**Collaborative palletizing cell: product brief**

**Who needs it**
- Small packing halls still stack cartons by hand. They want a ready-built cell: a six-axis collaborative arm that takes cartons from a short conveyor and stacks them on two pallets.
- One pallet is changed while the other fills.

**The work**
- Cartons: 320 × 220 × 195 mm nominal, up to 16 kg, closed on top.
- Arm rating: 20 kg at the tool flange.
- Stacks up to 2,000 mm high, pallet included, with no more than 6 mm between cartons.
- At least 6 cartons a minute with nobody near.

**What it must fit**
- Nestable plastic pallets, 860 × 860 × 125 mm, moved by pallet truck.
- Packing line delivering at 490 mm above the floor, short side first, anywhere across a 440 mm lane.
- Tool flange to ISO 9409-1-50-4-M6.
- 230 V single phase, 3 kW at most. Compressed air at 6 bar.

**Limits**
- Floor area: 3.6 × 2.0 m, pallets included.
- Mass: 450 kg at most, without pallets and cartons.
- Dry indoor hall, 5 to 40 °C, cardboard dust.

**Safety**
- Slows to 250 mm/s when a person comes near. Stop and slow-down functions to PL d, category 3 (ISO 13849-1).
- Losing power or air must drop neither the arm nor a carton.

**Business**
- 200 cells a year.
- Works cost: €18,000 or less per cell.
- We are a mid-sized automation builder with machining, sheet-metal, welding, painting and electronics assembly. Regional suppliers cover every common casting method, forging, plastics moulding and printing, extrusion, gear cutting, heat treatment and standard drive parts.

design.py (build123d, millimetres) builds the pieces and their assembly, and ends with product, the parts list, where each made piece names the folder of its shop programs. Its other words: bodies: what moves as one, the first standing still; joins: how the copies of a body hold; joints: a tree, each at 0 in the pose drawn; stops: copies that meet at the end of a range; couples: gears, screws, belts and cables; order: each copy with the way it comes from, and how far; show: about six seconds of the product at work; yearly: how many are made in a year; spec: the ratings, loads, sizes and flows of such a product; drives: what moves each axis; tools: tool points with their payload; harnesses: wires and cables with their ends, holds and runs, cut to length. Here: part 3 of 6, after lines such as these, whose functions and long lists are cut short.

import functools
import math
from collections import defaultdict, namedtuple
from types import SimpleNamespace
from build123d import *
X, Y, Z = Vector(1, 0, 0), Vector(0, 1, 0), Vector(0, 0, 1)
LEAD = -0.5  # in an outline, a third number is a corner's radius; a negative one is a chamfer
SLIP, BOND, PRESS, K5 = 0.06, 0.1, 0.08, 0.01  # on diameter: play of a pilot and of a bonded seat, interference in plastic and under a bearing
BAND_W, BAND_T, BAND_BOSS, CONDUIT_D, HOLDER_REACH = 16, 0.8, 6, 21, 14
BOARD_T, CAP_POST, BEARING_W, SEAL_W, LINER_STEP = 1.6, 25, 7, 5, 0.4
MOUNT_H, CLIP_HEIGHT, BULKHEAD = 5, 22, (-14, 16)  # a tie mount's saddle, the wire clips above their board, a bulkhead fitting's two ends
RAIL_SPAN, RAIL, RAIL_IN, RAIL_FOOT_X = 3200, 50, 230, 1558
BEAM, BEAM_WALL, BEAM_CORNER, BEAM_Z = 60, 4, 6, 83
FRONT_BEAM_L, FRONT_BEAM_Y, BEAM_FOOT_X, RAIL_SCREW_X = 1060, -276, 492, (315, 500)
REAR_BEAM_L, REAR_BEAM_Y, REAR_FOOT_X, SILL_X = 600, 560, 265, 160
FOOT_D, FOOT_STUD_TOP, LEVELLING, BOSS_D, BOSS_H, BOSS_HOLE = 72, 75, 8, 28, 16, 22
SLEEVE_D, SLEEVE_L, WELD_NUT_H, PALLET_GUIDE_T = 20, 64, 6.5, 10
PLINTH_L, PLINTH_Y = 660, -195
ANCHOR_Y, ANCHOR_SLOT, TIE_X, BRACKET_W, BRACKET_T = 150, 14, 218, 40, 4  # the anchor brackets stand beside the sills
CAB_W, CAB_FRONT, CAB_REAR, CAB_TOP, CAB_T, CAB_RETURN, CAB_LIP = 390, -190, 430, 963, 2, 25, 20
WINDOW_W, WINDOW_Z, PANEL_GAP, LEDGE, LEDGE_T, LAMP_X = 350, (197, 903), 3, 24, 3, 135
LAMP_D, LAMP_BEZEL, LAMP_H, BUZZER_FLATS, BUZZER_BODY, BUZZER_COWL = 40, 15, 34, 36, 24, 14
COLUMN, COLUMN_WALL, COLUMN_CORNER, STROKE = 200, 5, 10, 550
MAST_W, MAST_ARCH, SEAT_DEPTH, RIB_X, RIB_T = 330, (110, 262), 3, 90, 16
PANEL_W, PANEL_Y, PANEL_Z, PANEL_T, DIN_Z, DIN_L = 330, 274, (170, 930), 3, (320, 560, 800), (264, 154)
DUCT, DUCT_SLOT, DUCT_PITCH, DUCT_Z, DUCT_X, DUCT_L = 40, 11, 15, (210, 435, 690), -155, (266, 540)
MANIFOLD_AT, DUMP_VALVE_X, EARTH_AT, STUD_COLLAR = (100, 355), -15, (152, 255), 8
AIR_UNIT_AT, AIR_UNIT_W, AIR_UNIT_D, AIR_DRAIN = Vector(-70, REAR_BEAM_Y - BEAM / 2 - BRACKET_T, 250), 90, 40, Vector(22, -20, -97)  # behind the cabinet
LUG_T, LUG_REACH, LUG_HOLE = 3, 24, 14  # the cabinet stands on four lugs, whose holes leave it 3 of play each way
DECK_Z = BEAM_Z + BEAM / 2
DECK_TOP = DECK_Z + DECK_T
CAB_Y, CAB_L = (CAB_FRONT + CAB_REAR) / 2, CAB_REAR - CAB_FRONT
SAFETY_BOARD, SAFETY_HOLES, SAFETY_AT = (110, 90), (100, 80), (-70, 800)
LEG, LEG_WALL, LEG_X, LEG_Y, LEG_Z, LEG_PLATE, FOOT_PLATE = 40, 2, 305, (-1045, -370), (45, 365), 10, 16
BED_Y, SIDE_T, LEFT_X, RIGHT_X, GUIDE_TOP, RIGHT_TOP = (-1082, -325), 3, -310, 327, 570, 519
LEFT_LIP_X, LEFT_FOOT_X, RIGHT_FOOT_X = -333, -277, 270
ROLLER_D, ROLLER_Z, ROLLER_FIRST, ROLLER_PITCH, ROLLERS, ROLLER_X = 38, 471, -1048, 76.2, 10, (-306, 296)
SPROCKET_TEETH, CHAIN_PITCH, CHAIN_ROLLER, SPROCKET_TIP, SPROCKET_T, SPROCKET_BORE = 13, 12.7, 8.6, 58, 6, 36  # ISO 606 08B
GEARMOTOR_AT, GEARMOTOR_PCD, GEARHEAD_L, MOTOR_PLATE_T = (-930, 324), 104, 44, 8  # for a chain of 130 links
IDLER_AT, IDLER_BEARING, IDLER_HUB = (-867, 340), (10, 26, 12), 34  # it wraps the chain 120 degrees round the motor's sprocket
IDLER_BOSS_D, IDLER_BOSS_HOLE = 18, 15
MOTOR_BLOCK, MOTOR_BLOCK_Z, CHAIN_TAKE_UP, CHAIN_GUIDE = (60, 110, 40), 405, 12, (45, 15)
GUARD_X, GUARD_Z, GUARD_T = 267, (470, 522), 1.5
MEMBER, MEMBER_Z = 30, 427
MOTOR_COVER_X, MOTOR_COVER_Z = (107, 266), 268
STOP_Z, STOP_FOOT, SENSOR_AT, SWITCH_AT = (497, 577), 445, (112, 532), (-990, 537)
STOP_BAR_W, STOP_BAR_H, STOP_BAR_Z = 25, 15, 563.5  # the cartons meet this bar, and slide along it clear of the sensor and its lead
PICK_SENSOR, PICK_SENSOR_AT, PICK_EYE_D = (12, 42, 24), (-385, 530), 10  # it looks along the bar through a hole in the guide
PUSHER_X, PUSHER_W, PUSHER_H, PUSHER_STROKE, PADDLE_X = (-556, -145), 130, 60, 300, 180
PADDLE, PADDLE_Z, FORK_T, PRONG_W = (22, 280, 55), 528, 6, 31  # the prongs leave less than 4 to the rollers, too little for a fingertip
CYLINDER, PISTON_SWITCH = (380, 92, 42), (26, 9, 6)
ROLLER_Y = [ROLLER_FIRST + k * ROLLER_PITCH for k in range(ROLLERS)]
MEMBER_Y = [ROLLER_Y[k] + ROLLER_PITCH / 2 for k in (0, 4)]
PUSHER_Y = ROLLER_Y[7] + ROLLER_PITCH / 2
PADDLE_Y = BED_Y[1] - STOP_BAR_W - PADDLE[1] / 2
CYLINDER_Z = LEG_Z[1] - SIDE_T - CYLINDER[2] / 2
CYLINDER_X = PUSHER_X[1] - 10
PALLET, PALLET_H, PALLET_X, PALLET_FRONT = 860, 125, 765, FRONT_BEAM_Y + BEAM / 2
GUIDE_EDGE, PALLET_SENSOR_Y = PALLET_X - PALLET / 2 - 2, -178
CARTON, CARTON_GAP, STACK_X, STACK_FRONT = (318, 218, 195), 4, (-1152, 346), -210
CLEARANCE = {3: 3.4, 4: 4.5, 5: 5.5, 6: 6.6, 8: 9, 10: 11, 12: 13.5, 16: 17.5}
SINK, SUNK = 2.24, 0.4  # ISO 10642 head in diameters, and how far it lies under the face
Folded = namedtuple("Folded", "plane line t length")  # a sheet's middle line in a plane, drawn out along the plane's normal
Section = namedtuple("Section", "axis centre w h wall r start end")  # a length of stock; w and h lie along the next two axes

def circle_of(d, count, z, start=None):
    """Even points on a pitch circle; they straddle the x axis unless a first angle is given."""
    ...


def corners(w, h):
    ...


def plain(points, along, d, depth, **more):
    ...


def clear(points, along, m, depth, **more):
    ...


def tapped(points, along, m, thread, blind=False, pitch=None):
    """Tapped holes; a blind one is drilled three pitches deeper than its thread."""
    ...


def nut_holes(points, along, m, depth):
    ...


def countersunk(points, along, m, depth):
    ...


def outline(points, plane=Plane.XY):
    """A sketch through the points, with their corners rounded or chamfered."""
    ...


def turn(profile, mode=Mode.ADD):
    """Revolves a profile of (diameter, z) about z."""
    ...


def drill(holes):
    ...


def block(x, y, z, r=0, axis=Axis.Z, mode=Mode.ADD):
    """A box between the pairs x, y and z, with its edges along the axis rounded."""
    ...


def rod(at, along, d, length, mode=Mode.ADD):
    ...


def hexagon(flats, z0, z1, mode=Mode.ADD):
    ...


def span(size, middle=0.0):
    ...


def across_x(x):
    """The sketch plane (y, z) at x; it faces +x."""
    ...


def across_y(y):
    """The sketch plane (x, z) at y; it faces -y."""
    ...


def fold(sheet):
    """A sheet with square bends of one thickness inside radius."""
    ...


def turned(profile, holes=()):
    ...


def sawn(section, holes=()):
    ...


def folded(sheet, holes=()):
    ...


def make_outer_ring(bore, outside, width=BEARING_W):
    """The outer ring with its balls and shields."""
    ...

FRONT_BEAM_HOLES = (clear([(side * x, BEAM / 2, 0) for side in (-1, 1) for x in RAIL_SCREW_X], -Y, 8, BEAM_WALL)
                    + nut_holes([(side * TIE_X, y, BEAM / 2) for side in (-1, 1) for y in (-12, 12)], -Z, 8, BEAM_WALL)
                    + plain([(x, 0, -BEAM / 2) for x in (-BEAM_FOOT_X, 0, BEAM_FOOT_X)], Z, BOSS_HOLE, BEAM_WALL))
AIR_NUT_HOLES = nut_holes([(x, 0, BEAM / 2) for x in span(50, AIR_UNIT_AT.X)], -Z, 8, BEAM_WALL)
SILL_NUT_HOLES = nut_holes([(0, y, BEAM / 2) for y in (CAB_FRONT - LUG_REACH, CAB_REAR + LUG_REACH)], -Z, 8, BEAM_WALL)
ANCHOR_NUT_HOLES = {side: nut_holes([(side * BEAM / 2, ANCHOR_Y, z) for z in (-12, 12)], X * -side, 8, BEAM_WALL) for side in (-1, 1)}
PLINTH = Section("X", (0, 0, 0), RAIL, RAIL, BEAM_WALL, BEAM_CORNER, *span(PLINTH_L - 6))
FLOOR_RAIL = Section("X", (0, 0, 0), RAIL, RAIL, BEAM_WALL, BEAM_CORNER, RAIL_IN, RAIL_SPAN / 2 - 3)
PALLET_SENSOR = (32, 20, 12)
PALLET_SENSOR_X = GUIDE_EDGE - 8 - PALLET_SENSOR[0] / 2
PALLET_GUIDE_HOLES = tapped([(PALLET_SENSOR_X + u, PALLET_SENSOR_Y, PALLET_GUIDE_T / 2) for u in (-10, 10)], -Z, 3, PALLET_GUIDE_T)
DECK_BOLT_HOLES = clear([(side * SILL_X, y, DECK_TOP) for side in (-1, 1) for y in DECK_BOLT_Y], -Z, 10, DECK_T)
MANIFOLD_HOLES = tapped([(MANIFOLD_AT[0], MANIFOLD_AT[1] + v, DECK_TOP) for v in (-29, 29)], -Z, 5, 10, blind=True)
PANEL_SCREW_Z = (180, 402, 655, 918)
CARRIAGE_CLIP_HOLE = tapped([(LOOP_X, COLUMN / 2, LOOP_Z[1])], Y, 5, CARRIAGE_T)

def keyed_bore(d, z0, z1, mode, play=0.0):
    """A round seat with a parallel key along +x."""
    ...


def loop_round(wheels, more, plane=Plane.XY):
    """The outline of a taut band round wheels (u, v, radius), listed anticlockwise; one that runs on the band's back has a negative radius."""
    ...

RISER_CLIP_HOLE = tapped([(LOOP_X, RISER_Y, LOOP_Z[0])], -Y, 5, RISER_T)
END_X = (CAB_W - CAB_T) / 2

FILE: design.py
CABINET_END = Folded(Plane.XY.offset(DECK_Z), [(-END_X, CAB_RETURN), (-END_X, CAB_T / 2), (END_X, CAB_T / 2), (END_X, CAB_RETURN)], CAB_T, CAB_TOP - CAB_T - DECK_Z)
DOOR_SCREW_AT = [(side * (WINDOW_W / 2 - 14), z) for side in (-1, 1) for z in (WINDOW_Z[0] + 18, WINDOW_Z[1] - 18)]
LEDGE_HOLES = nut_holes([(x, CAB_T, z) for x, z in DOOR_SCREW_AT], Y, 5, LEDGE_T)
GLAND_Z = 172
AIR_OUTLET_AT, SIDE_GLAND_Y, VENT_Y, VENT_Z = (-100, 235), -145, 335, (280, 840)
FRONT_GLANDS, REAR_GLANDS = ([(x, GLAND_Z) for x in row] for row in ((-100, 105), (-100, -60)))
CONTROLS, CONTROL_Z = {"Main switch": -130, "Network socket": -70, "Guard socket": 0, "Reset button": 60, "Stop button": 120}, 938  # above the rear panel
FAN, FAN_T, FAN_PITCH = 92, 25, 82.5
FILTER, FILTER_T, FILTER_FOOT = 100, 12, 3  # the fan's screws clamp the filter's foot
FAN_THREADS = tapped([(u, 0, v) for u, v in corners(FAN_PITCH, FAN_PITCH)], Y, 4, FAN_T)


def cabinet_end(glands, controls=()):
    with BuildPart() as end:
        fold(CABINET_END)
        block(span(WINDOW_W), (0, CAB_T), WINDOW_Z, 4, Axis.Y, Mode.SUBTRACT)
        drill(plain([(x, 0, z) for x, z in glands], Y, 20.4, CAB_T) + plain([(x, 0, CONTROL_Z) for x in controls], Y, 22.4, CAB_T))
    return end.part


def make_cabinet_front():
    return cabinet_end(FRONT_GLANDS)


def make_cabinet_rear():
    return cabinet_end(REAR_GLANDS, CONTROLS.values())


def side_sheet(inward):
    """A side with its upper edge folded in; the top is spot-welded onto that lip"""
    lip_z = CAB_TOP - 1.5 * CAB_T
    return Folded(across_y(CAB_REAR - CAB_RETURN), [(0, DECK_Z), (0, lip_z), (inward * CAB_LIP, lip_z)], CAB_T, CAB_L - 2 * CAB_RETURN)


def make_cabinet_side(inward=-1):
    with BuildPart() as side:
        fold(side_sheet(inward))
        with BuildSketch(across_x(-CAB_T)):  # vents beside the electrics
            with Locations(*[(VENT_Y, z) for z in VENT_Z]), GridLocations(0, 8, 1, 9):
                SlotOverall(FAN - 6, 5)
        extrude(amount=2 * CAB_T, mode=Mode.SUBTRACT)
        drill(plain([(-CAB_T / 2, SIDE_GLAND_Y, GLAND_Z)], X, 20.4, CAB_T))
    return side.part


def make_fan_side():
    with BuildPart() as side:
        add(make_cabinet_side(1))
        drill(clear([(-CAB_T / 2, VENT_Y + h.at.X, VENT_Z[1] + h.at.Z) for h in FAN_THREADS], X, 4, CAB_T))
    return side.part


def make_cabinet_top():
    with BuildPart() as top:
        block(span(CAB_W), (CAB_FRONT, CAB_REAR), (-CAB_T, 0), 2 * CAB_T)
        block(span(COLUMN + 6), span(COLUMN + 6), (-CAB_T, 0), COLUMN_CORNER + 3, mode=Mode.SUBTRACT)
        drill(plain([(side * LAMP_X, 0, 0) for side in (-1, 1)], -Z, 22.4, CAB_T))
    return top.part


CABINET_LUG = Folded(across_x(-BRACKET_W / 2), [(-LUG_T / 2, DECK_Z + 24), (-LUG_T / 2, DECK_Z + LUG_T / 2), (-LUG_REACH - 18, DECK_Z + LUG_T / 2)], LUG_T, BRACKET_W)
LUG_HOLES = plain([(0, -LUG_REACH, DECK_Z + LUG_T)], -Z, LUG_HOLE, LUG_T)


def make_cabinet_lug():
    return folded(CABINET_LUG, LUG_HOLES)


def make_column_wiper():
    with BuildPart() as wiper:
        block(span(COLUMN + 24), span(COLUMN + 24), (-3, 0), COLUMN_CORNER + 12)
        block(span(COLUMN + 0.6), span(COLUMN + 0.6), (-3, 0), COLUMN_CORNER + 0.3, mode=Mode.SUBTRACT)
    return wiper.part


def make_panel_ledge():
    with BuildPart() as ledge:
        block(span(WINDOW_W + 24), (CAB_T, CAB_T + LEDGE_T), (WINDOW_Z[0] - 9, WINDOW_Z[1] + 9), 4, Axis.Y)
        block(span(WINDOW_W - 2 * LEDGE), (0, 10), (WINDOW_Z[0] + 8, WINDOW_Z[1] - 8), 4, Axis.Y, Mode.SUBTRACT)
        drill(LEDGE_HOLES)
    return ledge.part


def cover_panel():
    block(span(WINDOW_W - 2 * PANEL_GAP), (0.5, CAB_T), (WINDOW_Z[0] + PANEL_GAP, WINDOW_Z[1] - PANEL_GAP), 3, Axis.Y)
    drill(clear([(x, 0, z) for x, z in DOOR_SCREW_AT], Y, 5, CAB_T))


def make_front_panel():
    with BuildPart() as panel:
        cover_panel()
        drill(plain([(AIR_OUTLET_AT[0], 0, AIR_OUTLET_AT[1])], Y, 20.4, CAB_T))
    return panel.part


def make_rear_panel():
    """It carries no wire, so that it can be set aside; the cooling air leaves through its slots"""
    with BuildPart() as panel:
        cover_panel()
        with BuildSketch(across_y(CAB_T)):
            with Locations((0, VENT_Z[0] + 20)), GridLocations(100, 8, 3, 9):
                SlotOverall(FAN - 6, 5)
        extrude(amount=CAB_T, mode=Mode.SUBTRACT)
    return panel.part


def make_cabinet_fan():
    """It blows filtered air in through the left side; its blades are drawn as spokes"""
    with BuildPart() as fan:
        with BuildSketch(across_y(FAN_T)):
            RectangleRounded(FAN, FAN, 4)
            Circle(FAN / 2 - 2, mode=Mode.SUBTRACT)
            Circle(18)
            with PolarLocations(31, 7):
                Rectangle(28, 1.5)
        extrude(amount=FAN_T)
        drill(FAN_THREADS)
    return fan.part


def make_fan_filter():
    """It lies outside the cabinet, in the fan's frame; its mat and clip-on cover are drawn as one with it"""
    face = -CAB_T - FILTER_T
    with BuildPart() as guard:
        block(span(FILTER), (face, -CAB_T), span(FILTER), 4, Axis.Y)
        with BuildSketch(across_y(face + 3)):
            with GridLocations(0, 8, 1, 9):
                SlotOverall(FAN - 16, 5)
        extrude(amount=3, mode=Mode.SUBTRACT)
        drill(clear([(h.at.X, face, h.at.Z) for h in FAN_THREADS], Y, 4, FILTER_T, recess=(9, FILTER_T - FILTER_FOOT)))
    return guard.part


def make_earth_stud():
    return turned([(0, 0), (10, 0), (10, STUD_COLLAR), (5, STUD_COLLAR), (5, STUD_COLLAR + 10, LEAD), (0, STUD_COLLAR + 10)])


def make_signal_lamp():
    return turned([(0, -25), (22, -25), (22, 0), (LAMP_D, 0), (LAMP_D, LAMP_BEZEL, -2), (0, LAMP_BEZEL)])


def make_lamp_dome():
    return turned([(0, LAMP_BEZEL), (LAMP_D - 4, LAMP_BEZEL), (LAMP_D - 4, LAMP_H, 15), (0, LAMP_H)])


def make_buzzer():
    """A metal body with a hexagon, and a small cowl with the sound hole in its top."""
    with BuildPart() as buzzer:
        turn([(0, -25), (22, -25), (22, 0), (BUZZER_FLATS - 4, 0), (BUZZER_FLATS - 4, BUZZER_BODY, 4), (BUZZER_COWL, BUZZER_BODY), (BUZZER_COWL, LAMP_H, 3), (0, LAMP_H)])
        hexagon(BUZZER_FLATS, 3, BUZZER_BODY - 6)
        rod(Z * LAMP_H, -Z, 4, 3, Mode.SUBTRACT)
    return buzzer.part


def make_stop_button():
    return turned([(0, -32), (22, -32), (22, 0), (30, 0), (30, 8), (18, 8), (18, 18), (40, 18), (40, 30, 6), (0, 30)])


def make_reset_button():
    return turned([(0, -32), (22, -32), (22, 0), (30, 0), (30, 10, -1), (23, 10), (23, 9), (0, 9)])


def make_network_socket():
    """It is drawn with its dust cap on."""
    return turned([(0, -32), (22, -32), (22, 0), (30, 0), (30, 4), (27, 4), (27, 16, -2), (0, 16)])


def make_guard_socket():
    return turned([(0, -32), (22, -32), (22, 0), (28, 0), (28, 4, LEAD), (12, 4), (12, 14), (0, 14)])


def make_bridging_plug():
    """It closes the stop chain where no scanner or further stop button is plugged in."""
    return turned([(12, 5), (16, 5), (16, 18), (14, 18), (14, 40, 3), (0, 40), (0, 14), (12, 14)])


def make_main_switch():
    with BuildPart() as switch:
        turn([(0, -32), (22, -32), (22, 0), (48, 0), (48, 10, 2), (0, 10)])
        block(span(10), span(44), (10, 28), 3)
    return switch.part


# ---------------------------------------------------------------- electrical panel
PANEL_FACE = PANEL_Y + PANEL_T
DIN_RAILS = [(0, DIN_Z[0], DIN_L[0]), (0, DIN_Z[1], DIN_L[0]), (68, DIN_Z[2], DIN_L[1])]  # x, z, length
DIN_HOLES = nut_holes([(x + side * (length / 2 - 12), PANEL_FACE, z) for x, z, length in DIN_RAILS for side in (-1, 1)], -Y, 4, PANEL_T)
SAFETY_POST_HOLES = tapped([(SAFETY_AT[0] + u, PANEL_FACE, SAFETY_AT[1] + v) for u, v in corners(*SAFETY_HOLES)], -Y, 3, PANEL_T)
DUCTS = [(Plane((0, PANEL_FACE, z), X, Y), DUCT_L[0]) for z in DUCT_Z] + [(Plane((DUCT_X, PANEL_FACE, (DUCT_Z[0] + DUCT_Z[2]) / 2), Z, Y), DUCT_L[1])]

DUCT_HOLES = nut_holes([frame.origin + frame.x_dir * (side * 0.4 * length) for frame, length in DUCTS for side in (-1, 1)], -Y, 4, PANEL_T)


PANEL_GLANDS = {"Motor gland": Plane((-60, PANEL_FACE, 735), X, Y), "Encoder gland": Plane((-16, PANEL_FACE, 735), X, Y)}  # for the lift servo's cables


def make_electrical_panel():
    with BuildPart() as panel:
        block(span(PANEL_W), (PANEL_Y, PANEL_FACE), PANEL_Z, 5, Axis.Y)
        drill(clear([(side * RIB_X, PANEL_Y, z) for side in (-1, 1) for z in PANEL_SCREW_Z], Y, 6, PANEL_T) + DIN_HOLES + DUCT_HOLES + SAFETY_POST_HOLES)
        drill(plain([frame.origin for frame in PANEL_GLANDS.values()], -Y, 20.4, PANEL_T))
    return panel.part


def make_din_rail(length):
    """EN 60715 top-hat rail, 35 x 7.5."""
    with BuildPart() as rail:
        half = [(0, 13.5), (6.5, 13.5), (6.5, 17.5), (7.5, 17.5), (7.5, 12.5), (1, 12.5)]
        extrude(outline(half + [(y, -z) for y, z in half[::-1]], Plane.YZ), length / 2, both=True)
        drill(clear([(side * (length / 2 - 12), 0, 0) for side in (-1, 1)], Y, 4, 1))
    return rail.part


def make_din_unit(w, h, depth):
    """A unit whose clip grips the rail's lips."""
    with BuildPart() as unit:
        block(span(w), (4, 4 + 0.7 * depth), span(h), 2, Axis.X)
        block(span(w), (4, 4 + depth), span(0.6 * h), 2, Axis.X)
        block(span(w), (6.5, 7.5), span(35), mode=Mode.SUBTRACT)
        block(span(w), (4, 6.5), span(33.8), mode=Mode.SUBTRACT)
    return unit.part


def make_duct(length):
    with BuildPart() as duct:
        block(span(length), span(DUCT), (0, DUCT))
        block(span(length), span(DUCT - 3), (1.5, DUCT), mode=Mode.SUBTRACT)
        with Locations((0, 0, 6 + DUCT / 2)), GridLocations(DUCT_PITCH, 0, round(length / DUCT_PITCH) - 1, 1):
            Box(DUCT_SLOT, DUCT, DUCT, mode=Mode.SUBTRACT)
        drill(clear([(side * 0.4 * length, 0, 0) for side in (-1, 1)], Z, 4, 1.5))
    return duct.part


def make_duct_lid(length):
    with BuildPart() as lid:
        block(span(length - 4), span(DUCT + 2), (DUCT - 4, DUCT + 1.5))
        block(span(length), span(DUCT), (0, DUCT), mode=Mode.SUBTRACT)
    return lid.part


def make_tie_mount():
    """The bundle lies along x on the saddle, and the tie passes under it."""
    with BuildPart() as mount:
        block(span(19), span(19), (0, 1.5), 2)
        block(span(10), span(6), (0, MOUNT_H))
        block(span(5), span(6), (1.5, MOUNT_H - 1.2), mode=Mode.SUBTRACT)
    return mount.part


def make_air_manifold():
    """Inlet at the rear, an outlet to each side."""
    with BuildPart() as manifold:
        block(span(40), span(72), (0, 3), 4)
        block(span(40), span(40), (0, 52), 4)
        for at, along, length in (((-20, 0, 15), X, 40), ((0, 0, 15), Z, 28), ((0, 0, GLAND_Z - DECK_TOP), Y, 20)):
            rod(at, along, 5, length, Mode.SUBTRACT)
        drill(clear([h.at - Vector(*MANIFOLD_AT, DECK_TOP) for h in MANIFOLD_HOLES], Z, 5, 3))
    return manifold.part


AIR_UNIT_THREADS = tapped([(x, 0, 0) for x in span(44)], -Y, 5, 10, blind=True)
AIR_WEB_Y = AIR_UNIT_AT.Y + BRACKET_T / 2
AIR_BRACKET = Folded(across_x(AIR_UNIT_AT.X - 40), [(AIR_WEB_Y, AIR_UNIT_AT.Z + 15), (AIR_WEB_Y, DECK_Z + BRACKET_T / 2), (REAR_BEAM_Y + 20, DECK_Z + BRACKET_T / 2)], BRACKET_T, 80)


def make_air_unit():
    """Its back is y = 0 and the air runs along x: first the shut-off valve with its padlock eye, then the regulator over the filter's bowl and drain."""
    axis = Vector(AIR_DRAIN.X, AIR_DRAIN.Y)
    with BuildPart() as unit:
        block(span(AIR_UNIT_W), (-AIR_UNIT_D, 0), span(AIR_UNIT_D), 4)
        for along, d, length in ((Z, 34, 45), (Z, 28, 70), (-Z, 36, 85), (-Z, 10, -AIR_DRAIN.Z)):
            rod(axis, along, d, length)
        rod((-axis.X, axis.Y, 0), Z, 30, 32)
        block(span(34, -axis.X), span(8, axis.Y), (32, 50), 3, Axis.Y)
        rod((-axis.X, 0, 41), -Y, 7, AIR_UNIT_D, Mode.SUBTRACT)
        rod((-AIR_UNIT_W / 2, axis.Y, 0), X, 5, AIR_UNIT_W, Mode.SUBTRACT)
        rod(AIR_DRAIN, Z, 4, 30, Mode.SUBTRACT)
        drill(AIR_UNIT_THREADS)
    return unit.part


def make_air_bracket():
    return folded(AIR_BRACKET, clear([h.at + AIR_UNIT_AT for h in AIR_UNIT_THREADS], Y, 5, BRACKET_T) + clear([(h.at.X, REAR_BEAM_Y, DECK_Z) for h in AIR_NUT_HOLES], Z, 8, BRACKET_T))


def make_dump_valve():
    """The pusher's own regulator, and a soft-start valve that vents the cylinder when its coil drops."""
    with BuildPart() as valve:
        block(span(40), span(72), (0, 3), 4)
        block(span(70), span(40), (0, 45), 4)
        rod((18, 0, 45), Z, 28, 40)
        block((-30, -6), span(30), (45, 80), 3)
        rod((-35, 0, 15), X, 5, 70, Mode.SUBTRACT)
        drill(clear([h.at - Vector(*MANIFOLD_AT, DECK_TOP) for h in MANIFOLD_HOLES], Z, 5, 3))
    return valve.part


def make_safety_board():
    with BuildPart() as board:
        block(*map(span, SAFETY_BOARD), (0, BOARD_T))
        drill(plain(corners(*SAFETY_HOLES), Z, 3.2, BOARD_T))
    return board.part


# ---------------------------------------------------------------- conveyor; single pieces lie in the cell's frame
STAND_LEG = Section("Z", (0, 0, 0), LEG, LEG, LEG_WALL, 4, LEG_Z[0] + FOOT_PLATE, LEG_Z[1] - LEG_PLATE)
STAND_BRACE = Section("X", (0, 0, 0), LEG, LEG, LEG_WALL, 4, *span(2 * LEG_X - LEG))
STAND_BRACE_HOLES = (plain([(side * TIE_X, 0, LEG / 2) for side in (-1, 1)], -Z, 14, LEG_WALL)  # the screws' heads pass the upper wall and bear on the lower
                     + clear([(side * TIE_X, 0, -LEG / 2) for side in (-1, 1)], Z, 8, LEG_WALL))
LEG_BOLT_AT = [(11, y) for y in (-13, 13)]  # from the leg's axis
FOOT_PLATE_HOLES, LEG_CAP_HOLES = tapped([(0, 0, 0)], Z, 16, FOOT_PLATE), tapped(LEG_BOLT_AT, Z, 6, LEG_PLATE)
BED_L = BED_Y[1] - BED_Y[0]
LEFT_SIDE = Folded(across_y(BED_Y[1]), [(LEFT_FOOT_X, LEG_Z[1] + SIDE_T / 2), (LEFT_X - SIDE_T / 2, LEG_Z[1] + SIDE_T / 2),
                                        (LEFT_X - SIDE_T / 2, GUIDE_TOP - SIDE_T / 2), (LEFT_LIP_X, GUIDE_TOP - SIDE_T / 2)], SIDE_T, BED_L)
RIGHT_SIDE = Folded(across_y(BED_Y[1]), [(RIGHT_FOOT_X, LEG_Z[1] + SIDE_T / 2), (RIGHT_X + SIDE_T / 2, LEG_Z[1] + SIDE_T / 2), (RIGHT_X + SIDE_T / 2, RIGHT_TOP)], SIDE_T, BED_L)
OUTER_X = RIGHT_X + SIDE_T
SWITCH_THREADS = tapped([(0, y, -15) for y in (-22, 22)], -X, 3, 9, blind=True)
SWITCH_HOLES = countersunk([h.at + Vector(LEFT_X, *SWITCH_AT) for h in SWITCH_THREADS], -X, 3, SIDE_T)
PICK_THREADS = tapped([(0, y, 0) for y in (-14, 14)], -X, 3, 9, blind=True)
PICK_HOLES = countersunk([h.at + Vector(LEFT_X, *PICK_SENSOR_AT) for h in PICK_THREADS], -X, 3, SIDE_T)
CHAIN_GUIDE_Z = ROLLER_Z + SPROCKET_TIP / 2 + 4 + CHAIN_GUIDE[1] / 2
GUARD_HOLES = clear([(OUTER_X, BED_Y[0] + BED_L * k, CHAIN_GUIDE_Z) for k in (0.1, 0.5, 0.9)], -X, 4, SIDE_T)
CHAIN_WAY = (GEARMOTOR_AT[0] - 85, -590)  # where the chain dips below the right side
PAN_HOLES = nut_holes([(OUTER_X, y, LEG_Z[1] + 20) for y in (CHAIN_WAY[0] + 15, CHAIN_WAY[1] - 15)], -X, 4, SIDE_T)


def side_holes(side, x):
    """A side's holes for the roller axles, the cross members and the legs."""
    return (clear([(x, y, ROLLER_Z) for y in ROLLER_Y], X * -side, 6, SIDE_T) + clear([(x, y, MEMBER_Z) for y in MEMBER_Y], X * -side, 8, SIDE_T)
            + clear([(side * LEG_X + u, y + v, LEG_Z[1] + SIDE_T) for y in LEG_Y for u, v in LEG_BOLT_AT], -Z, 6, SIDE_T))


RIGHT_LEG_HOLES = side_holes(1, OUTER_X)[-4:]  # so near the bend that they are drilled after it


def make_stand_leg():
    return sawn(STAND_LEG)


def make_stand_brace():
    return sawn(STAND_BRACE, STAND_BRACE_HOLES)


def leg_plate(holes):
    with BuildPart() as plate:
        block(span(LEG), span(LEG), (0, holes[0].depth), 4)
        drill(holes)
    return plate.part


def make_foot_plate():
    return leg_plate(FOOT_PLATE_HOLES)


def make_leg_cap():
    return leg_plate(LEG_CAP_HOLES)


def make_left_side():
    return folded(LEFT_SIDE, side_holes(-1, LEFT_X - SIDE_T) + SWITCH_HOLES + PICK_HOLES + plain([(LEFT_X, *PICK_SENSOR_AT)], -X, PICK_EYE_D, SIDE_T))


def make_right_side():
    with BuildPart() as side:
        fold(RIGHT_SIDE)
        block(span(24, ROLLER_X[1] - SPROCKET_T / 2), CHAIN_WAY, (LEG_Z[1], LEG_Z[1] + SIDE_T), 4, mode=Mode.SUBTRACT)
        drill(side_holes(1, OUTER_X) + GUARD_HOLES + PAN_HOLES)
    return side.part


LEFT_STOP_HOLES = nut_holes([((LEFT_LIP_X + LEFT_X) / 2 - 2, SIDE_T, z) for z in (515, 550)], -Y, 4, SIDE_T)
RIGHT_STOP_HOLES = nut_holes([(RIGHT_X - 11, SIDE_T, z) for z in (STOP_FOOT + 10, STOP_Z[0] + 15)], -Y, 4, SIDE_T)


def make_left_front_plate():
    with BuildPart() as plate:
        extrude(outline([(LEFT_LIP_X, LEG_Z[1], 2), (LEFT_FOOT_X, LEG_Z[1]), (LEFT_FOOT_X, 425, 5), (LEFT_X, 462, 5), (LEFT_X, GUIDE_TOP, 4), (LEFT_LIP_X, GUIDE_TOP)], across_y(SIDE_T)), SIDE_T)
    return plate.part


def make_left_rear_plate():
    with BuildPart() as plate:
        add(make_left_front_plate())
        drill(LEFT_STOP_HOLES)
    return plate.part


def make_right_front_plate():
    with BuildPart() as plate:
        block((GUARD_X, OUTER_X), (0, SIDE_T), (LEG_Z[1], GUARD_Z[0] + 10), 2, Axis.Y)
    return plate.part


def make_right_rear_plate():
    with BuildPart() as plate:
        block((GUARD_X, OUTER_X), (0, SIDE_T), (LEG_Z[1], GUARD_Z[1]), 2, Axis.Y)
        drill(RIGHT_STOP_HOLES)
    return plate.part


GUARD_FRONT = BED_Y[0] - SIDE_T - 0.5
CHAIN_GUARD = Folded(across_y(BED_Y[1] - 1), [(GUARD_X - 1.5, ROLLER_Z + 21), (GUARD_X - 1.5, GUARD_Z[1] - GUARD_T / 2), (OUTER_X + GUARD_T / 2, GUARD_Z[1] - GUARD_T / 2),
                                              (OUTER_X + GUARD_T / 2, ROLLER_Z + 12)], GUARD_T, BED_Y[1] - 1 - GUARD_FRONT)


def make_chain_guard():
    return folded(CHAIN_GUARD, clear([h.at for h in GUARD_HOLES], X, 4, GUARD_T))


def make_guard_end():
    with BuildPart() as end:
        block((GUARD_X - 1.5 - GUARD_T / 2, OUTER_X + GUARD_T), (GUARD_FRONT - GUARD_T, GUARD_FRONT), GUARD_Z, 3, Axis.Y)
    return end.part


CHAIN_GUIDE_BAR = Section("Y", (RIGHT_X - CHAIN_GUIDE[0] / 2, 0, CHAIN_GUIDE_Z), *CHAIN_GUIDE[::-1], 0, 1, ROLLER_Y[0] - 15, ROLLER_Y[-1] + 15)
CHAIN_GUIDE_HOLES = tapped([h.at - X * SIDE_T for h in GUARD_HOLES], -X, 4, 14, blind=True)
MOTOR_BLOCK_BAR = Section("Y", (RIGHT_X - MOTOR_BLOCK[0] / 2, 0, MOTOR_BLOCK_Z), MOTOR_BLOCK[2], MOTOR_BLOCK[0], 0, 2, *span(MOTOR_BLOCK[1], GEARMOTOR_AT[0]))
MOTOR_BLOCK_HOLES = tapped([(RIGHT_X - MOTOR_BLOCK[0], y, MOTOR_BLOCK_Z) for y in span(70, GEARMOTOR_AT[0])], X, 8, 16, blind=True)
PAN_Z = GEARMOTOR_AT[1] - SPROCKET_TIP / 2 - CHAIN_TAKE_UP - 1
CHAIN_PAN = Folded(across_y(CHAIN_WAY[1]), [(RIGHT_FOOT_X + 1, PAN_Z), (OUTER_X + GUARD_T / 2, PAN_Z), (OUTER_X + GUARD_T / 2, LEG_Z[1] + 30)], GUARD_T, CHAIN_WAY[1] - CHAIN_WAY[0])


def make_chain_guide():
    """It keeps the chain's upper run down in the sprockets"""
    return sawn(CHAIN_GUIDE_BAR, CHAIN_GUIDE_HOLES)


def make_motor_block():
    return sawn(MOTOR_BLOCK_BAR, MOTOR_BLOCK_HOLES)


def make_chain_shield():
    """It closes the chain's room toward the bed"""
    top, (front, rear), low = ROLLER_Z + ROLLER_D / 2 + 3, (CHAIN_WAY[0] - GUARD_T, CHAIN_WAY[1] + GUARD_T), PAN_Z - GUARD_T
    with BuildPart() as shield:
        with BuildSketch(across_x(RIGHT_FOOT_X - GUARD_T)):
            Polygon((BED_Y[0], top), (BED_Y[0], LEG_Z[1]), (front, LEG_Z[1]), (front, low), (rear, low), (rear, LEG_Z[1]), (BED_Y[1], LEG_Z[1]), (BED_Y[1], top), align=None)
            with Locations(*[(y, ROLLER_Z + ROLLER_D / 2) for y in ROLLER_Y]):
                SlotCenterToCenter(ROLLER_D, ROLLER_D + 4, rotation=90, mode=Mode.SUBTRACT)
            with Locations(*[(y, MEMBER_Z) for y in MEMBER_Y]):
                RectangleRounded(MEMBER + 2, MEMBER + 2, 2, mode=Mode.SUBTRACT)
            with Locations((GEARMOTOR_AT[0], MOTOR_BLOCK_Z)):
                Rectangle(MOTOR_BLOCK[1] + 2, MOTOR_BLOCK[2] + 2, mode=Mode.SUBTRACT)
            with Locations(*[(y, z - 2) for y, z in (GEARMOTOR_AT, IDLER_AT)]):
                SlotCenterToCenter(CHAIN_TAKE_UP, 22, rotation=90, mode=Mode.SUBTRACT)
        extrude(amount=GUARD_T)
    return shield.part


def make_chain_pan():
    return folded(CHAIN_PAN, clear([h.at for h in PAN_HOLES], X, 4, GUARD_T))


PAN_POST = Section("Z", (RIGHT_FOOT_X + 7.5, 0, 0), 15, 15, 0, 1, 290, 360)
PAN_POST_HOLES = tapped([(PAN_POST.centre[0], -PAN_POST.h / 2, z) for z in (300, 350)], Y, 4, PAN_POST.h)


def make_pan_post():
    """Welded to the chain shield, it takes the screws of a pan end."""
    return sawn(PAN_POST, PAN_POST_HOLES)


def make_pan_end():
    with BuildPart() as end:
        block((RIGHT_FOOT_X + 1, OUTER_X + GUARD_T), (0, GUARD_T), (PAN_Z - GUARD_T / 2, LEG_Z[1] - 1), 2, Axis.Y)
        drill(clear([(h.at.X, 0, h.at.Z) for h in PAN_POST_HOLES], Y, 4, GUARD_T))
    return end.part


CROSS_MEMBER = Section("X", (0, 0, 0), MEMBER, MEMBER, 0, 2, LEFT_X, RIGHT_X)
COVER_BOLT_X, SPARE_HOLE_X = (130, 240), (-230, -205, -157, 162, 210)
CROSS_MEMBER_HOLES = (tapped([(LEFT_X, 0, 0)], X, 8, 20, blind=True) + tapped([(RIGHT_X, 0, 0)], -X, 8, 20, blind=True)
                      + tapped([(x, MEMBER / 2, 0) for x in COVER_BOLT_X], -Y, 4, 10, blind=True)
                      + tapped([(x, -MEMBER / 2, 5) for x in SPARE_HOLE_X], Y, 6, 12, blind=True))  # for the brackets of an infeed conveyor


def make_cross_member():
    return sawn(CROSS_MEMBER, CROSS_MEMBER_HOLES)


ROLLER_L, AXLE_L = ROLLER_X[1] - ROLLER_X[0], RIGHT_X - LEFT_X
ROLLER_BEARING = (12, 32, 10)  # 6201
JOURNAL, ROLLER_SEAT = ROLLER_BEARING[0] + K5, ROLLER_BEARING[1] - 0.02  # k5 and N7
ROLLER_TUBE_PROFILE = [(ROLLER_SEAT, 0, LEAD), (ROLLER_D, 0, LEAD), (ROLLER_D, ROLLER_L - SPROCKET_T), (SPROCKET_BORE - 0.3, ROLLER_L - SPROCKET_T), (SPROCKET_BORE - 0.3, ROLLER_L, -0.3),
                       (ROLLER_SEAT + 0.4, ROLLER_L, -0.3), (ROLLER_SEAT + 0.4, ROLLER_L - 14),  # relieved under the sprocket's weld
                       (ROLLER_SEAT, ROLLER_L - 15), (ROLLER_SEAT, ROLLER_L - 26), (30, ROLLER_L - 26), (30, 10), (ROLLER_SEAT, 10)]
AXLE_SEATS = (ROLLER_X[0] - LEFT_X + 10, ROLLER_X[1] - LEFT_X - 26)
ROLLER_AXLE_PROFILE = [(0, 0), (JOURNAL, 0, LEAD), (JOURNAL, AXLE_SEATS[0]), (15, AXLE_SEATS[0]), (15, AXLE_SEATS[1]), (JOURNAL, AXLE_SEATS[1]), (JOURNAL, AXLE_L, LEAD), (0, AXLE_L)]
ROLLER_AXLE_HOLES = tapped([(0, 0, 0)], Z, 6, 12, blind=True) + tapped([(0, 0, AXLE_L)], -Z, 6, 12, blind=True)


def make_roller_tube():
    return turned(ROLLER_TUBE_PROFILE)


def make_roller_axle():
    return turned(ROLLER_AXLE_PROFILE, ROLLER_AXLE_HOLES)


SPROCKET_R = CHAIN_PITCH / 2 / math.sin(math.pi / SPROCKET_TEETH)


def sprocket_outline():
    with BuildSketch() as wheel:
        Circle(SPROCKET_TIP / 2)
        with PolarLocations(SPROCKET_R, SPROCKET_TEETH):
            Circle(CHAIN_ROLLER / 2, mode=Mode.SUBTRACT)
            Polygon((-1.6, -3.9), (4, -6.4), (4, 6.4), (-1.6, 3.9), align=None, mode=Mode.SUBTRACT)
    return wheel.sketch


def make_roller_sprocket():
    with BuildPart() as sprocket:
        extrude(sprocket_outline(), SPROCKET_T)
        rod((0, 0, 0), Z, SPROCKET_BORE, SPROCKET_T, Mode.SUBTRACT)
    return sprocket.part


def make_motor_sprocket():
    with BuildPart() as sprocket:
        extrude(sprocket_outline(), SPROCKET_T)
        rod((0, 0, 0), -Z, 32, 14)
        keyed_bore(15, -14, SPROCKET_T, Mode.SUBTRACT)
    return sprocket.part


def make_idler_sprocket():
    """It is drawn as one with its bearing's outer ring"""
    _, seat, width = IDLER_BEARING
    with BuildPart() as sprocket:
        extrude(Plane.XY.offset((width - SPROCKET_T) / 2) * sprocket_outline(), SPROCKET_T)
        rod((0, 0, 0), Z, IDLER_HUB, width)
        rod((0, 0, 0), Z, seat, width, Mode.SUBTRACT)
        add(make_outer_ring(*IDLER_BEARING))
    return sprocket.part


def make_roller_chain():
    """Its links are drawn as one band with a groove for the teeth"""
    tip = SPROCKET_TIP / 2
    wheels = [(*GEARMOTOR_AT, tip), (*IDLER_AT, tip - 2 * SPROCKET_R), (ROLLER_Y[-1], ROLLER_Z, tip), (ROLLER_Y[0], ROLLER_Z, tip)]
    with BuildPart() as chain:
        extrude(loop_round(wheels, 3, Plane.YZ), 7, both=True)
        extrude(loop_round(wheels, -8, Plane.YZ), 7, both=True, mode=Mode.SUBTRACT)
        with BuildSketch(Plane.YZ):  # at the idler the groove changes to the band's back
            add(loop_round(wheels, 0))
            with Locations(IDLER_AT):
                Circle(tip + 4, mode=Mode.SUBTRACT)
                Circle(tip)
        extrude(amount=3.9, both=True, mode=Mode.SUBTRACT)
    return chain.part


MOTOR_PLATE_X = RIGHT_X - MOTOR_BLOCK[0] - MOTOR_PLATE_T
COVER_Y = MEMBER_Y[0] + MEMBER / 2
GEARMOTOR_FRAME = Plane((MOTOR_PLATE_X, *GEARMOTOR_AT), Y, X)
GEARMOTOR_HOLES = tapped(map(GEARMOTOR_FRAME.from_local_coords, circle_of(GEARMOTOR_PCD, 4, 0)), X, 6, MOTOR_PLATE_T)
MOTOR_COVER = Folded(across_x(MOTOR_COVER_X[0]), [(COVER_Y + GUARD_T / 2, MEMBER_Z + 10), (COVER_Y + GUARD_T / 2, MOTOR_COVER_Z), (COVER_Y + 125, MOTOR_COVER_Z)], GUARD_T, MOTOR_COVER_X[1] - MOTOR_COVER_X[0])
IDLER_FRAME = Plane((MOTOR_PLATE_X + MOTOR_PLATE_T, *IDLER_AT), Y, X)
IDLER_BOSS_L = ROLLER_X[1] - (SPROCKET_T + IDLER_BEARING[2]) / 2 - IDLER_FRAME.origin.X
IDLER_BOSS_PROFILE = [(0, 2 - MOTOR_PLATE_T), (IDLER_BOSS_HOLE - 0.3, 2 - MOTOR_PLATE_T, -1), (IDLER_BOSS_HOLE - 0.3, 0), (IDLER_BOSS_D, 0), (IDLER_BOSS_D, IDLER_BOSS_L, -1.5), (0, IDLER_BOSS_L)]
IDLER_BOSS_HOLES = tapped([(0, 0, IDLER_BOSS_L)], -Z, 10, 15, blind=True)


def make_idler_boss():
    """It is plug-welded into the motor plate, and its face bears on the idler's inner ring only"""
    return turned(IDLER_BOSS_PROFILE, IDLER_BOSS_HOLES)


def make_motor_plate():
    """It carries gearmotor and idler, and slides down in its slots to tighten the chain."""
    with BuildPart() as plate:
        block((MOTOR_PLATE_X, MOTOR_PLATE_X + MOTOR_PLATE_T), (COVER_Y + GUARD_T + 1, IDLER_AT[0] + 24), (GEARMOTOR_AT[1] - 46, MOTOR_BLOCK_Z + 23), 4, Axis.X)
        with BuildSketch(across_x(MOTOR_PLATE_X)):
            with Locations(GEARMOTOR_AT):
                Circle(18.5)
            with Locations(IDLER_AT):
                Circle(IDLER_BOSS_HOLE / 2)
            with Locations(*[(h.at.Y, h.at.Z + 2) for h in MOTOR_BLOCK_HOLES]):
                SlotCenterToCenter(CHAIN_TAKE_UP, CLEARANCE[8], rotation=90)
        extrude(amount=MOTOR_PLATE_T, mode=Mode.SUBTRACT)
        drill(GEARMOTOR_HOLES)
    return plate.part


def make_motor_cover():
    with BuildPart() as cover:
        fold(MOTOR_COVER)
        with BuildSketch(across_y(COVER_Y + 2)):
            with Locations(*[(128 + 33 * k + 16.5 * (row % 2), 283 + 7.6 * row) for row in range(15) for k in range(4)]):
                SlotOverall(19, 5)
        extrude(amount=3, mode=Mode.SUBTRACT)
        drill(clear([(x, COVER_Y, MEMBER_Z) for x in COVER_BOLT_X], Y, 4, GUARD_T))
    return cover.part


def make_gearmotor_body():
    with BuildPart() as motor:
        block(span(90), span(90), (-GEARHEAD_L, 0), 5)
        turn([(0, -150), (86, -150, 6), (86, -GEARHEAD_L), (36, -GEARHEAD_L), (36, 7), (0, 7)])
        rod((0, 0, 7), -Z, 18.1, 35, Mode.SUBTRACT)
        drill(clear(circle_of(GEARMOTOR_PCD, 4, 0), -Z, 6, GEARHEAD_L))
    return motor.part


SPROCKET_REACH = ROLLER_X[1] - SPROCKET_T - MOTOR_PLATE_X


def make_gearmotor_shaft():
    with BuildPart() as shaft:
        rod((0, 0, -27.9), Z, 18, 27.9 + SPROCKET_REACH - 14)
        keyed_bore(15, SPROCKET_REACH - 14, SPROCKET_REACH + SPROCKET_T, Mode.ADD)
    return shaft.part


STOP_Y = BED_Y[1] + SIDE_T
END_STOP = Folded(across_x(LEFT_LIP_X), [(STOP_Y + SIDE_T / 2, STOP_FOOT), (STOP_Y + SIDE_T / 2, STOP_Z[1] - SIDE_T / 2), (STOP_Y + 35, STOP_Z[1] - SIDE_T / 2)], SIDE_T, OUTER_X - LEFT_LIP_X)
SENSOR_THREADS = tapped([(15, 0, z) for z in (-13, 13)], -Y, 4, 8, blind=True)
STOP_BAR = Section("X", (0, STOP_Y - STOP_BAR_W / 2, STOP_BAR_Z), STOP_BAR_W, STOP_BAR_H, 0, 1, LEFT_X + 4, GUARD_X)
STOP_BAR_HOLES = tapped([(x, STOP_Y, STOP_BAR_Z) for x in (-260, -100, 60, 220)], -Y, 4, 15, blind=True)
BAR_SCREW_WAYS = clear([h.at for h in STOP_BAR_HOLES], Y, 5, SIDE_T)  # a size up, as the acetal grows with heat


def make_end_stop():
    with BuildPart() as stop:
        fold(END_STOP)
        block((LEFT_LIP_X - 10, GUARD_X), (STOP_Y, STOP_Y + SIDE_T), (STOP_FOOT - 10, STOP_Z[0]), 5, Axis.Y, Mode.SUBTRACT)
        with BuildSketch(across_y(STOP_Y + SIDE_T)):  # the sensor slides in two slots
            with Locations(*[(SENSOR_AT[0] + 45, SENSOR_AT[1] + h.at.Z) for h in SENSOR_THREADS]):
                SlotOverall(80, CLEARANCE[4])
        extrude(amount=SIDE_T, mode=Mode.SUBTRACT)
        drill(clear([(h.at.X, STOP_Y, h.at.Z) for h in LEFT_STOP_HOLES + RIGHT_STOP_HOLES], Y, 4, SIDE_T) + BAR_SCREW_WAYS)
    return stop.part


def make_stop_bar():
    return sawn(STOP_BAR, STOP_BAR_HOLES)


def make_pick_sensor():
    with BuildPart() as sensor:
        block((-PICK_SENSOR[0], 0), *map(span, PICK_SENSOR[1:]), 2, Axis.X)
        rod((0, 0, 0), X, PICK_EYE_D - 1, SIDE_T - 1)
        drill(PICK_THREADS)
    return sensor.part


def make_carton_sensor():
    with BuildPart() as sensor:
        block(span(52), (-20, 0), span(42), 4, Axis.Y)
        block(span(46), (-21.5, -20), span(36), 3, Axis.Y)  # the lid, and its screws
        for u, v in corners(36, 26):
            rod((u, -21.5, v), -Y, 5, 1)
        rod((-36, -10, 0), X, 14, 10)  # the gland
        block((26, 40), (-19, -1), span(24), 3, Axis.X)  # the head
        drill(SENSOR_THREADS)
    return sensor.part


def make_switch_box():
    with BuildPart() as box:
        block((-86, 0), span(68), (-29, -2), 4)
        drill(SWITCH_THREADS)
    return box.part


def make_switch_lid():
    with BuildPart() as lid:
        block((-86, 0), span(68), (-2, 29), 4)
        fillet(lid.edges().group_by(Axis.Z)[-1], 2)
    return lid.part


def make_switch_knob():
    return turned([(0, 0), (26, 0), (26, 6), (20, 6), (20, 10), (27, 10), (27, 21, 4), (0, 21)])


PUSHER_TOP = LEG_Z[1] - SIDE_T / 2
PUSHER_COVER = Folded(across_x(PUSHER_X[0]), [(PUSHER_Y + side * (PUSHER_W - SIDE_T) / 2, z) for side, z in ((-1, LEG_Z[1] - PUSHER_H), (-1, PUSHER_TOP), (1, PUSHER_TOP), (1, LEG_Z[1] - PUSHER_H))],
                      SIDE_T, PUSHER_X[1] - PUSHER_X[0])
CYLINDER_THREADS = tapped([(x, y, CYLINDER[2] / 2) for x in (-20, -90) for y in (-17, 17)], -Z, 6, 12, blind=True)
PUSH = PADDLE_X - LEFT_X - CARTON[1]  # the stroke that brings a carton to the guide
PISTON_SWITCH_THREADS = tapped([(-40 - x, -17, -CYLINDER[2] / 2) for x in (0, PUSH)], Z, 3, 6, blind=True)  # under the piston with the paddle back, and pushed home
ROD_PLATE_X = PADDLE_X + PADDLE[0] - CYLINDER_X
ROD_PLATE_THREADS = tapped([(ROD_PLATE_X, y, z) for y, z in corners(36, 24)], -X, 6, 10)
PADDLE_SCREW_AT = [(PUSHER_Y + side * ROLLER_PITCH, PADDLE_Z + z) for side in (-1, 1) for z in (-12, 12)]
PADDLE_BAR = Section("Y", (PADDLE_X + PADDLE[0] / 2, 0, PADDLE_Z), PADDLE[2], PADDLE[0], 0, 2, *span(PADDLE[1], PADDLE_Y))
PADDLE_HOLES = tapped([(PADDLE_X + PADDLE[0], *p) for p in PADDLE_SCREW_AT], -X, 6, 14, blind=True)


def make_pusher_cover():
    throttles = clear([(x, PUSHER_Y - PUSHER_W / 2, LEG_Z[1] - 40) for x in (-195, -165)], Y, 6, SIDE_T)  # a screwdriver reaches the cylinder's two speed screws
    return folded(PUSHER_COVER, throttles + clear([h.at + Vector(CYLINDER_X, PUSHER_Y, CYLINDER_Z) for h in CYLINDER_THREADS], Z, 6, SIDE_T))


def make_pusher_end():
    with BuildPart() as end:
        block((PUSHER_X[0] - SIDE_T, PUSHER_X[0]), span(PUSHER_W, PUSHER_Y), (LEG_Z[1] - PUSHER_H, LEG_Z[1]), 4, Axis.X)
    return end.part


def make_pusher_gusset():
    """Two of them brace the cylinder's cover against the left side's web"""
    low, ledge, top, tip = LEG_Z[1], LEG_Z[1] + SIDE_T, ROLLER_Z - 25, PUSHER_X[1] - 15
    with BuildPart() as gusset:
        extrude(outline([(LEFT_X, ledge, -4), (LEFT_FOOT_X + 1, ledge), (LEFT_FOOT_X + 1, low), (tip, low), (tip, low + 8), (LEFT_X + 8, top), (LEFT_X, top)], across_y(SIDE_T / 2)), SIDE_T)
    return gusset.part


def make_cylinder_body():
    with BuildPart() as body:
        block((-CYLINDER[0], 0), span(CYLINDER[1]), span(CYLINDER[2]), 3, Axis.X)
        drill(plain([(0, y, 0) for y in (-32, 32)], -X, 16.06, CYLINDER[0]) + CYLINDER_THREADS + PISTON_SWITCH_THREADS)
        rod((0, 0, 0), -X, 12.06, 30, Mode.SUBTRACT)
        rod((-30, 0, 0), -X, 25, PUSHER_STROKE + 20, Mode.SUBTRACT)
    return body.part


def make_piston_switch():
    """A reed switch."""
    with BuildPart() as switch:
        block(*map(span, PISTON_SWITCH[:2]), (-PISTON_SWITCH[2], 0), 1)
        drill(clear([(0, 0, 0)], -Z, 3, PISTON_SWITCH[2]))
    return switch.part


def make_cylinder_rods():
    with BuildPart() as rods:
        block((ROD_PLATE_X - 10, ROD_PLATE_X), span(CYLINDER[1] - 2), span(CYLINDER[2] - 4), 3, Axis.X)
        for y, d, inside in ((-32, 16, 70), (0, 12, 30), (32, 16, 70)):
            rod((-inside, y, 0), X, d, ROD_PLATE_X + inside - 10)
        rod((-30, 0, 0), -X, 24.9, 20)
        drill(ROD_PLATE_THREADS)
    return rods.part


def make_pusher_fork():
    """Its two prongs rise between the rollers."""
    inner, outer = span(PRONG_W, ROLLER_PITCH)
    half = [(45, CYLINDER_Z - 22, 4), (outer, 400, 4), (outer, PADDLE_Z + 24, 3), (inner, PADDLE_Z + 24, 3), (inner, 420, 10)]
    with BuildPart() as fork:
        extrude(outline([(PUSHER_Y + y, z, r) for y, z, r in half] + [(PUSHER_Y - y, z, r) for y, z, r in half[::-1]], across_x(PADDLE_X + PADDLE[0])), FORK_T)
        drill(FORK_HOLES)
    return fork.part


FORK_HOLES = clear([(PADDLE_X + PADDLE[0] + FORK_T, *p) for p in PADDLE_SCREW_AT + [(PUSHER_Y + h.at.Y, CYLINDER_Z + h.at.Z) for h in ROD_PLATE_THREADS]], -X, 6, FORK_T)


def make_paddle():
    return sawn(PADDLE_BAR, PADDLE_HOLES)


# ---------------------------------------------------------------- pallets and cartons
def make_pallet():
    """A nestable pallet on nine hollow tapered feet; its ribbed deck is drawn solid"""
    with BuildPart() as pallet:
        block(span(PALLET), span(PALLET), (PALLET_H - 32, PALLET_H), 35)
        for wall, mode in ((0, Mode.ADD), (5, Mode.SUBTRACT)):
            with BuildSketch(Plane.XY.offset(PALLET_H)):
                with GridLocations(362, 362, 3, 3):
                    RectangleRounded(98 - 2 * wall, 112 - 2 * wall, 32 - wall)
            extrude(amount=wall - PALLET_H, taper=5, mode=mode)
    return pallet.part


def make_carton():
    with BuildPart() as carton:
        block(span(CARTON[0]), span(CARTON[1]), (0, CARTON[2]))
        chamfer(carton.edges(), 2.5)
        block(span(CARTON[0] - 10), span(CARTON[1] - 10), (5, CARTON[2] - 5), mode=Mode.SUBTRACT)
        block(span(CARTON[0]), span(2), (CARTON[2] - 2, CARTON[2]), mode=Mode.SUBTRACT)  # where the flaps meet
    return carton.part


# ---------------------------------------------------------------- where each copy goes, and in what order
places, bodies, fasteners, ties = defaultdict(list), defaultdict(list, cell=[]), {}, {}
joins, joints, couples, drives = [], [], [], []
SCREW_STANDARDS = {"Cap": "ISO4762", "Countersunk": "ISO10642", "Button": "ISO7380", "Set": "ISO4026"}


def place(piece, where=Plane.XY, body="cell"):
    places[piece].append(where.location if isinstance(where, Plane) else Pos(where))
    bodies[body].append(f"{piece}-{len(places[piece])}")
    return bodies[body][-1]


def put(copies, way=None, travel=60, **more):
    return {"put": [copies] if isinstance(copies, str) else list(copies), **({"from": list(way), "travel": travel} if way else {}), **more}


def group(name, steps, *way, **more):
    return [{"group": name, "steps": steps}, put("@" + name, *way, **more)]


def join(how, first, *others):
    joins.extend([other, first, how] for other in others)


def seated(piece, holes, frame, body, grip, travel):
    """Steps that put a copy into each hole, on top of what lies grip thick on it."""
    by_way = defaultdict(list)
    for h in holes:
        seat = h.at + h.along * ((h.recess[1] if h.recess else SUNK * bool(h.sink)) - grip)
        at = frame.from_local_coords(seat)
        way = frame.from_local_coords(seat - h.along) - at
        by_way[tuple(round(v, 6) for v in way)].append(place(piece, Plane(at, z_dir=way), body))
    return [put(copies, way, travel) for way, copies in by_way.items()]


def screws(head, m, length, holes, frame=Plane.XY, body="cell", grip=0.0, well=0.0):
    """Steps that drive a screw into each hole, down a well of this depth."""
    piece = f"{head} screw M{m}x{length}"
    fasteners[piece] = f"{SCREW_STANDARDS[head]} M{m}x{length}"
    return seated(piece, holes, frame, body, grip, length + well + 5)


def rivet_nuts(on, m, holes, frame=Plane.XY):
    steps = seated(f"Rivet nut M{m}", holes, frame, "cell", 0, 20)
    join("crimp", on, *(copy for step in steps for copy in step["put"]))
    return steps


def hinge(name, on, moves, at, axis, **more):
    joints.append({"name": name, "type": "hinge", "on": on, "moves": moves, "at": list(at), "axis": list(axis), **more})


def bearing(name, where, outer_body, inner_body):
    return [place(f"{name} outer ring", where, outer_body), place(f"{name} inner ring", where, inner_body)]


def tie_mounts(on, normal, body="cell", piece="Tie mount", **spots):
    """Sticks a mount on the copy for each tie, given as (place, the bundle's direction)."""
    for name, (at, along) in spots.items():
        ties[name] = (place(piece, Plane(at, along, normal), body), Plane(at, along, normal))
        join("glue", on, ties[name][0])
    return [ties[name][0] for name in spots]

EARTH_STUDS = {"Frame earth": Plane((45, 330, DECK_TOP), Y, Z), "Panel earth": Plane((EARTH_AT[0], PANEL_FACE, EARTH_AT[1]), -X, Y),  # the wire leaves along x
               "Cabinet earth": Plane((CAB_W / 2 - CAB_T, 360, 400), -Z, -X), "Front earth": Plane((160, CAB_FRONT, GLAND_Z), X, -Y),
               "Conveyor earth": Plane((295, STOP_Y, 395), -Z, Y)}


def earth_stud(name, on):
    stud = place("Earth stud", EARTH_STUDS[name])
    join("weld", on, stud)
    return put(stud, EARTH_STUDS[name].z_dir, 20)


def lug_nuts(*names, travel=20):
    """The steps for the toothed washers and nuts that go over these studs' lugs."""
    return [put(place(piece, EARTH_STUDS[name].offset(STUD_COLLAR + z)), EARTH_STUDS[name].z_dir, travel) for name in names for piece, z in (("Lock washer", 1), ("Nut M5", 2))]


def feet(points, under, kind="Levelling foot"):
    """Levelling feet with their lock nuts, screwed up into what lies at the height under."""
    steps = []
    for x, y in points:
        foot, nut = place(kind, (x, y, 0)), place("Lock nut M16", (x, y, under - 8))
        steps += group(foot.lower().replace("-", " "), [put(foot), put(nut, Z, 50)], -Z, 45)
    return steps


FRONT_BEAM_FRAME, REAR_BEAM_FRAME = (Plane((0, y, BEAM_Z)) for y in (FRONT_BEAM_Y, REAR_BEAM_Y))


def build_base():
    under = BEAM_Z - BEAM / 2
    front, rear = place("Front beam", FRONT_BEAM_FRAME), place("Rear beam", REAR_BEAM_FRAME)
    sills = [place("Sill", (side * SILL_X, 0, BEAM_Z)) for side in (-1, 1)]
    spots = [(0, FRONT_BEAM_Y)] + [(side * x, y) for x, y in ((BEAM_FOOT_X, FRONT_BEAM_Y), (REAR_FOOT_X, REAR_BEAM_Y)) for side in (-1, 1)]
    bosses = [place("Foot boss", (*p, under)) for p in spots]
    sleeves = [place("Sill sleeve", (h.at.X, h.at.Y, DECK_Z)) for h in DECK_BOLT_HOLES]
    nuts = [place("Weld nut M8", Plane(FRONT_BEAM_FRAME.origin + h.at, z_dir=Y)) for h in FRONT_BEAM_HOLES[:4]]
    guides = [place("Pallet guide", Plane((0, 0, DECK_Z + PALLET_GUIDE_T / 2), X * side, Z * side)) for side in (-1, 1)]
    join("weld", front, *sills, *bosses[:3], *nuts, *guides)  # MAG fillet welds, as on all the frames
    join("weld", rear, *sills, *bosses[3:], *guides)
    join("weld", sills[0], *sleeves[:3])
    join("weld", sills[1], *sleeves[3:])
    plinth = place("Plinth", (0, PLINTH_Y, under - RAIL / 2))
    join("weld", plinth, *sills)
    steps = [put(front), put(sills, Y), put(rear, Y), put(bosses, -Z, 20), put(sleeves, Z, 80), put(nuts, Y, 20), put(guides, Z, 20), put(plinth, -Z, 20),
             *rivet_nuts(front, 8, FRONT_BEAM_HOLES[4:8], FRONT_BEAM_FRAME), *rivet_nuts(rear, 8, AIR_NUT_HOLES, REAR_BEAM_FRAME)]
    for sill, side in zip(sills, (-1, 1)):
        frame, plug = Plane((side * SILL_X, 0, BEAM_Z)), place("Rail plug", Plane((side * PLINTH.end, PLINTH_Y, under - RAIL / 2), X * side, Z))
        join("press", plinth, plug)
        steps += [*rivet_nuts(sill, 8, SILL_NUT_HOLES + ANCHOR_NUT_HOLES[side], frame), put(plug, X * side, 30),
                  put(place("Anchor bracket", Plane((side * (SILL_X + BEAM / 2), ANCHOR_Y, 0), Y * side, Z)), X * side), *screws("Cap", 8, 20, ANCHOR_NUT_HOLES[side], frame, grip=BRACKET_T)]
    play = (BEAM - RAIL) / 2 - BEAM_WALL
    rail_y, rail_z, rail_under = FRONT_BEAM_Y - play, BEAM_Z - play, under + BEAM_WALL
    for side, name in ((-1, "left rail"), (1, "right rail")):
        rail, boss = place("Floor rail", Plane((0, rail_y, rail_z), X * side, Z)), place("Foot boss", (side * RAIL_FOOT_X, rail_y, rail_under))
        plug = place("Rail plug", Plane((side * FLOOR_RAIL.end, rail_y, rail_z), X * side, Z))
        join("weld", rail, boss)
        join("press", rail, plug)  # its ribs are drawn as they sit
        steps += group(name, [put(rail), put(boss, -Z, 20), put(plug, X * side, 30)], X * side, 320)
        steps += [put(place("Pallet sensor", (side * PALLET_SENSOR_X, PALLET_SENSOR_Y, DECK_Z)), -Z, 20),
                  *screws("Cap", 3, 20, clear([(side * h.at.X, h.at.Y, DECK_Z) for h in PALLET_GUIDE_HOLES], Z, 3, 0), grip=PALLET_SENSOR[2])]
    steps += screws("Cap", 8, 16, FRONT_BEAM_HOLES[:4], FRONT_BEAM_FRAME, grip=16 - BEAM_WALL - 2 * play)  # their tips clamp the rails at any length
    steps += feet(spots[:1], under - BOSS_H, "Wide dish foot") + feet(spots[1:], under - BOSS_H, "Dish foot")
    return steps + feet([(side * RAIL_FOOT_X, rail_y) for side in (-1, 1)], rail_under - BOSS_H)


LOOP_CLIPS = [Plane(h.at - h.along * HOLDER_REACH, -h.along, Z) for h in RISER_CLIP_HOLE + CARRIAGE_CLIP_HOLE]
SIDE_WAY = (MAST_W + CAB_W - 2 * CAB_T) / 4  # the middle of the gap between mast and cabinet
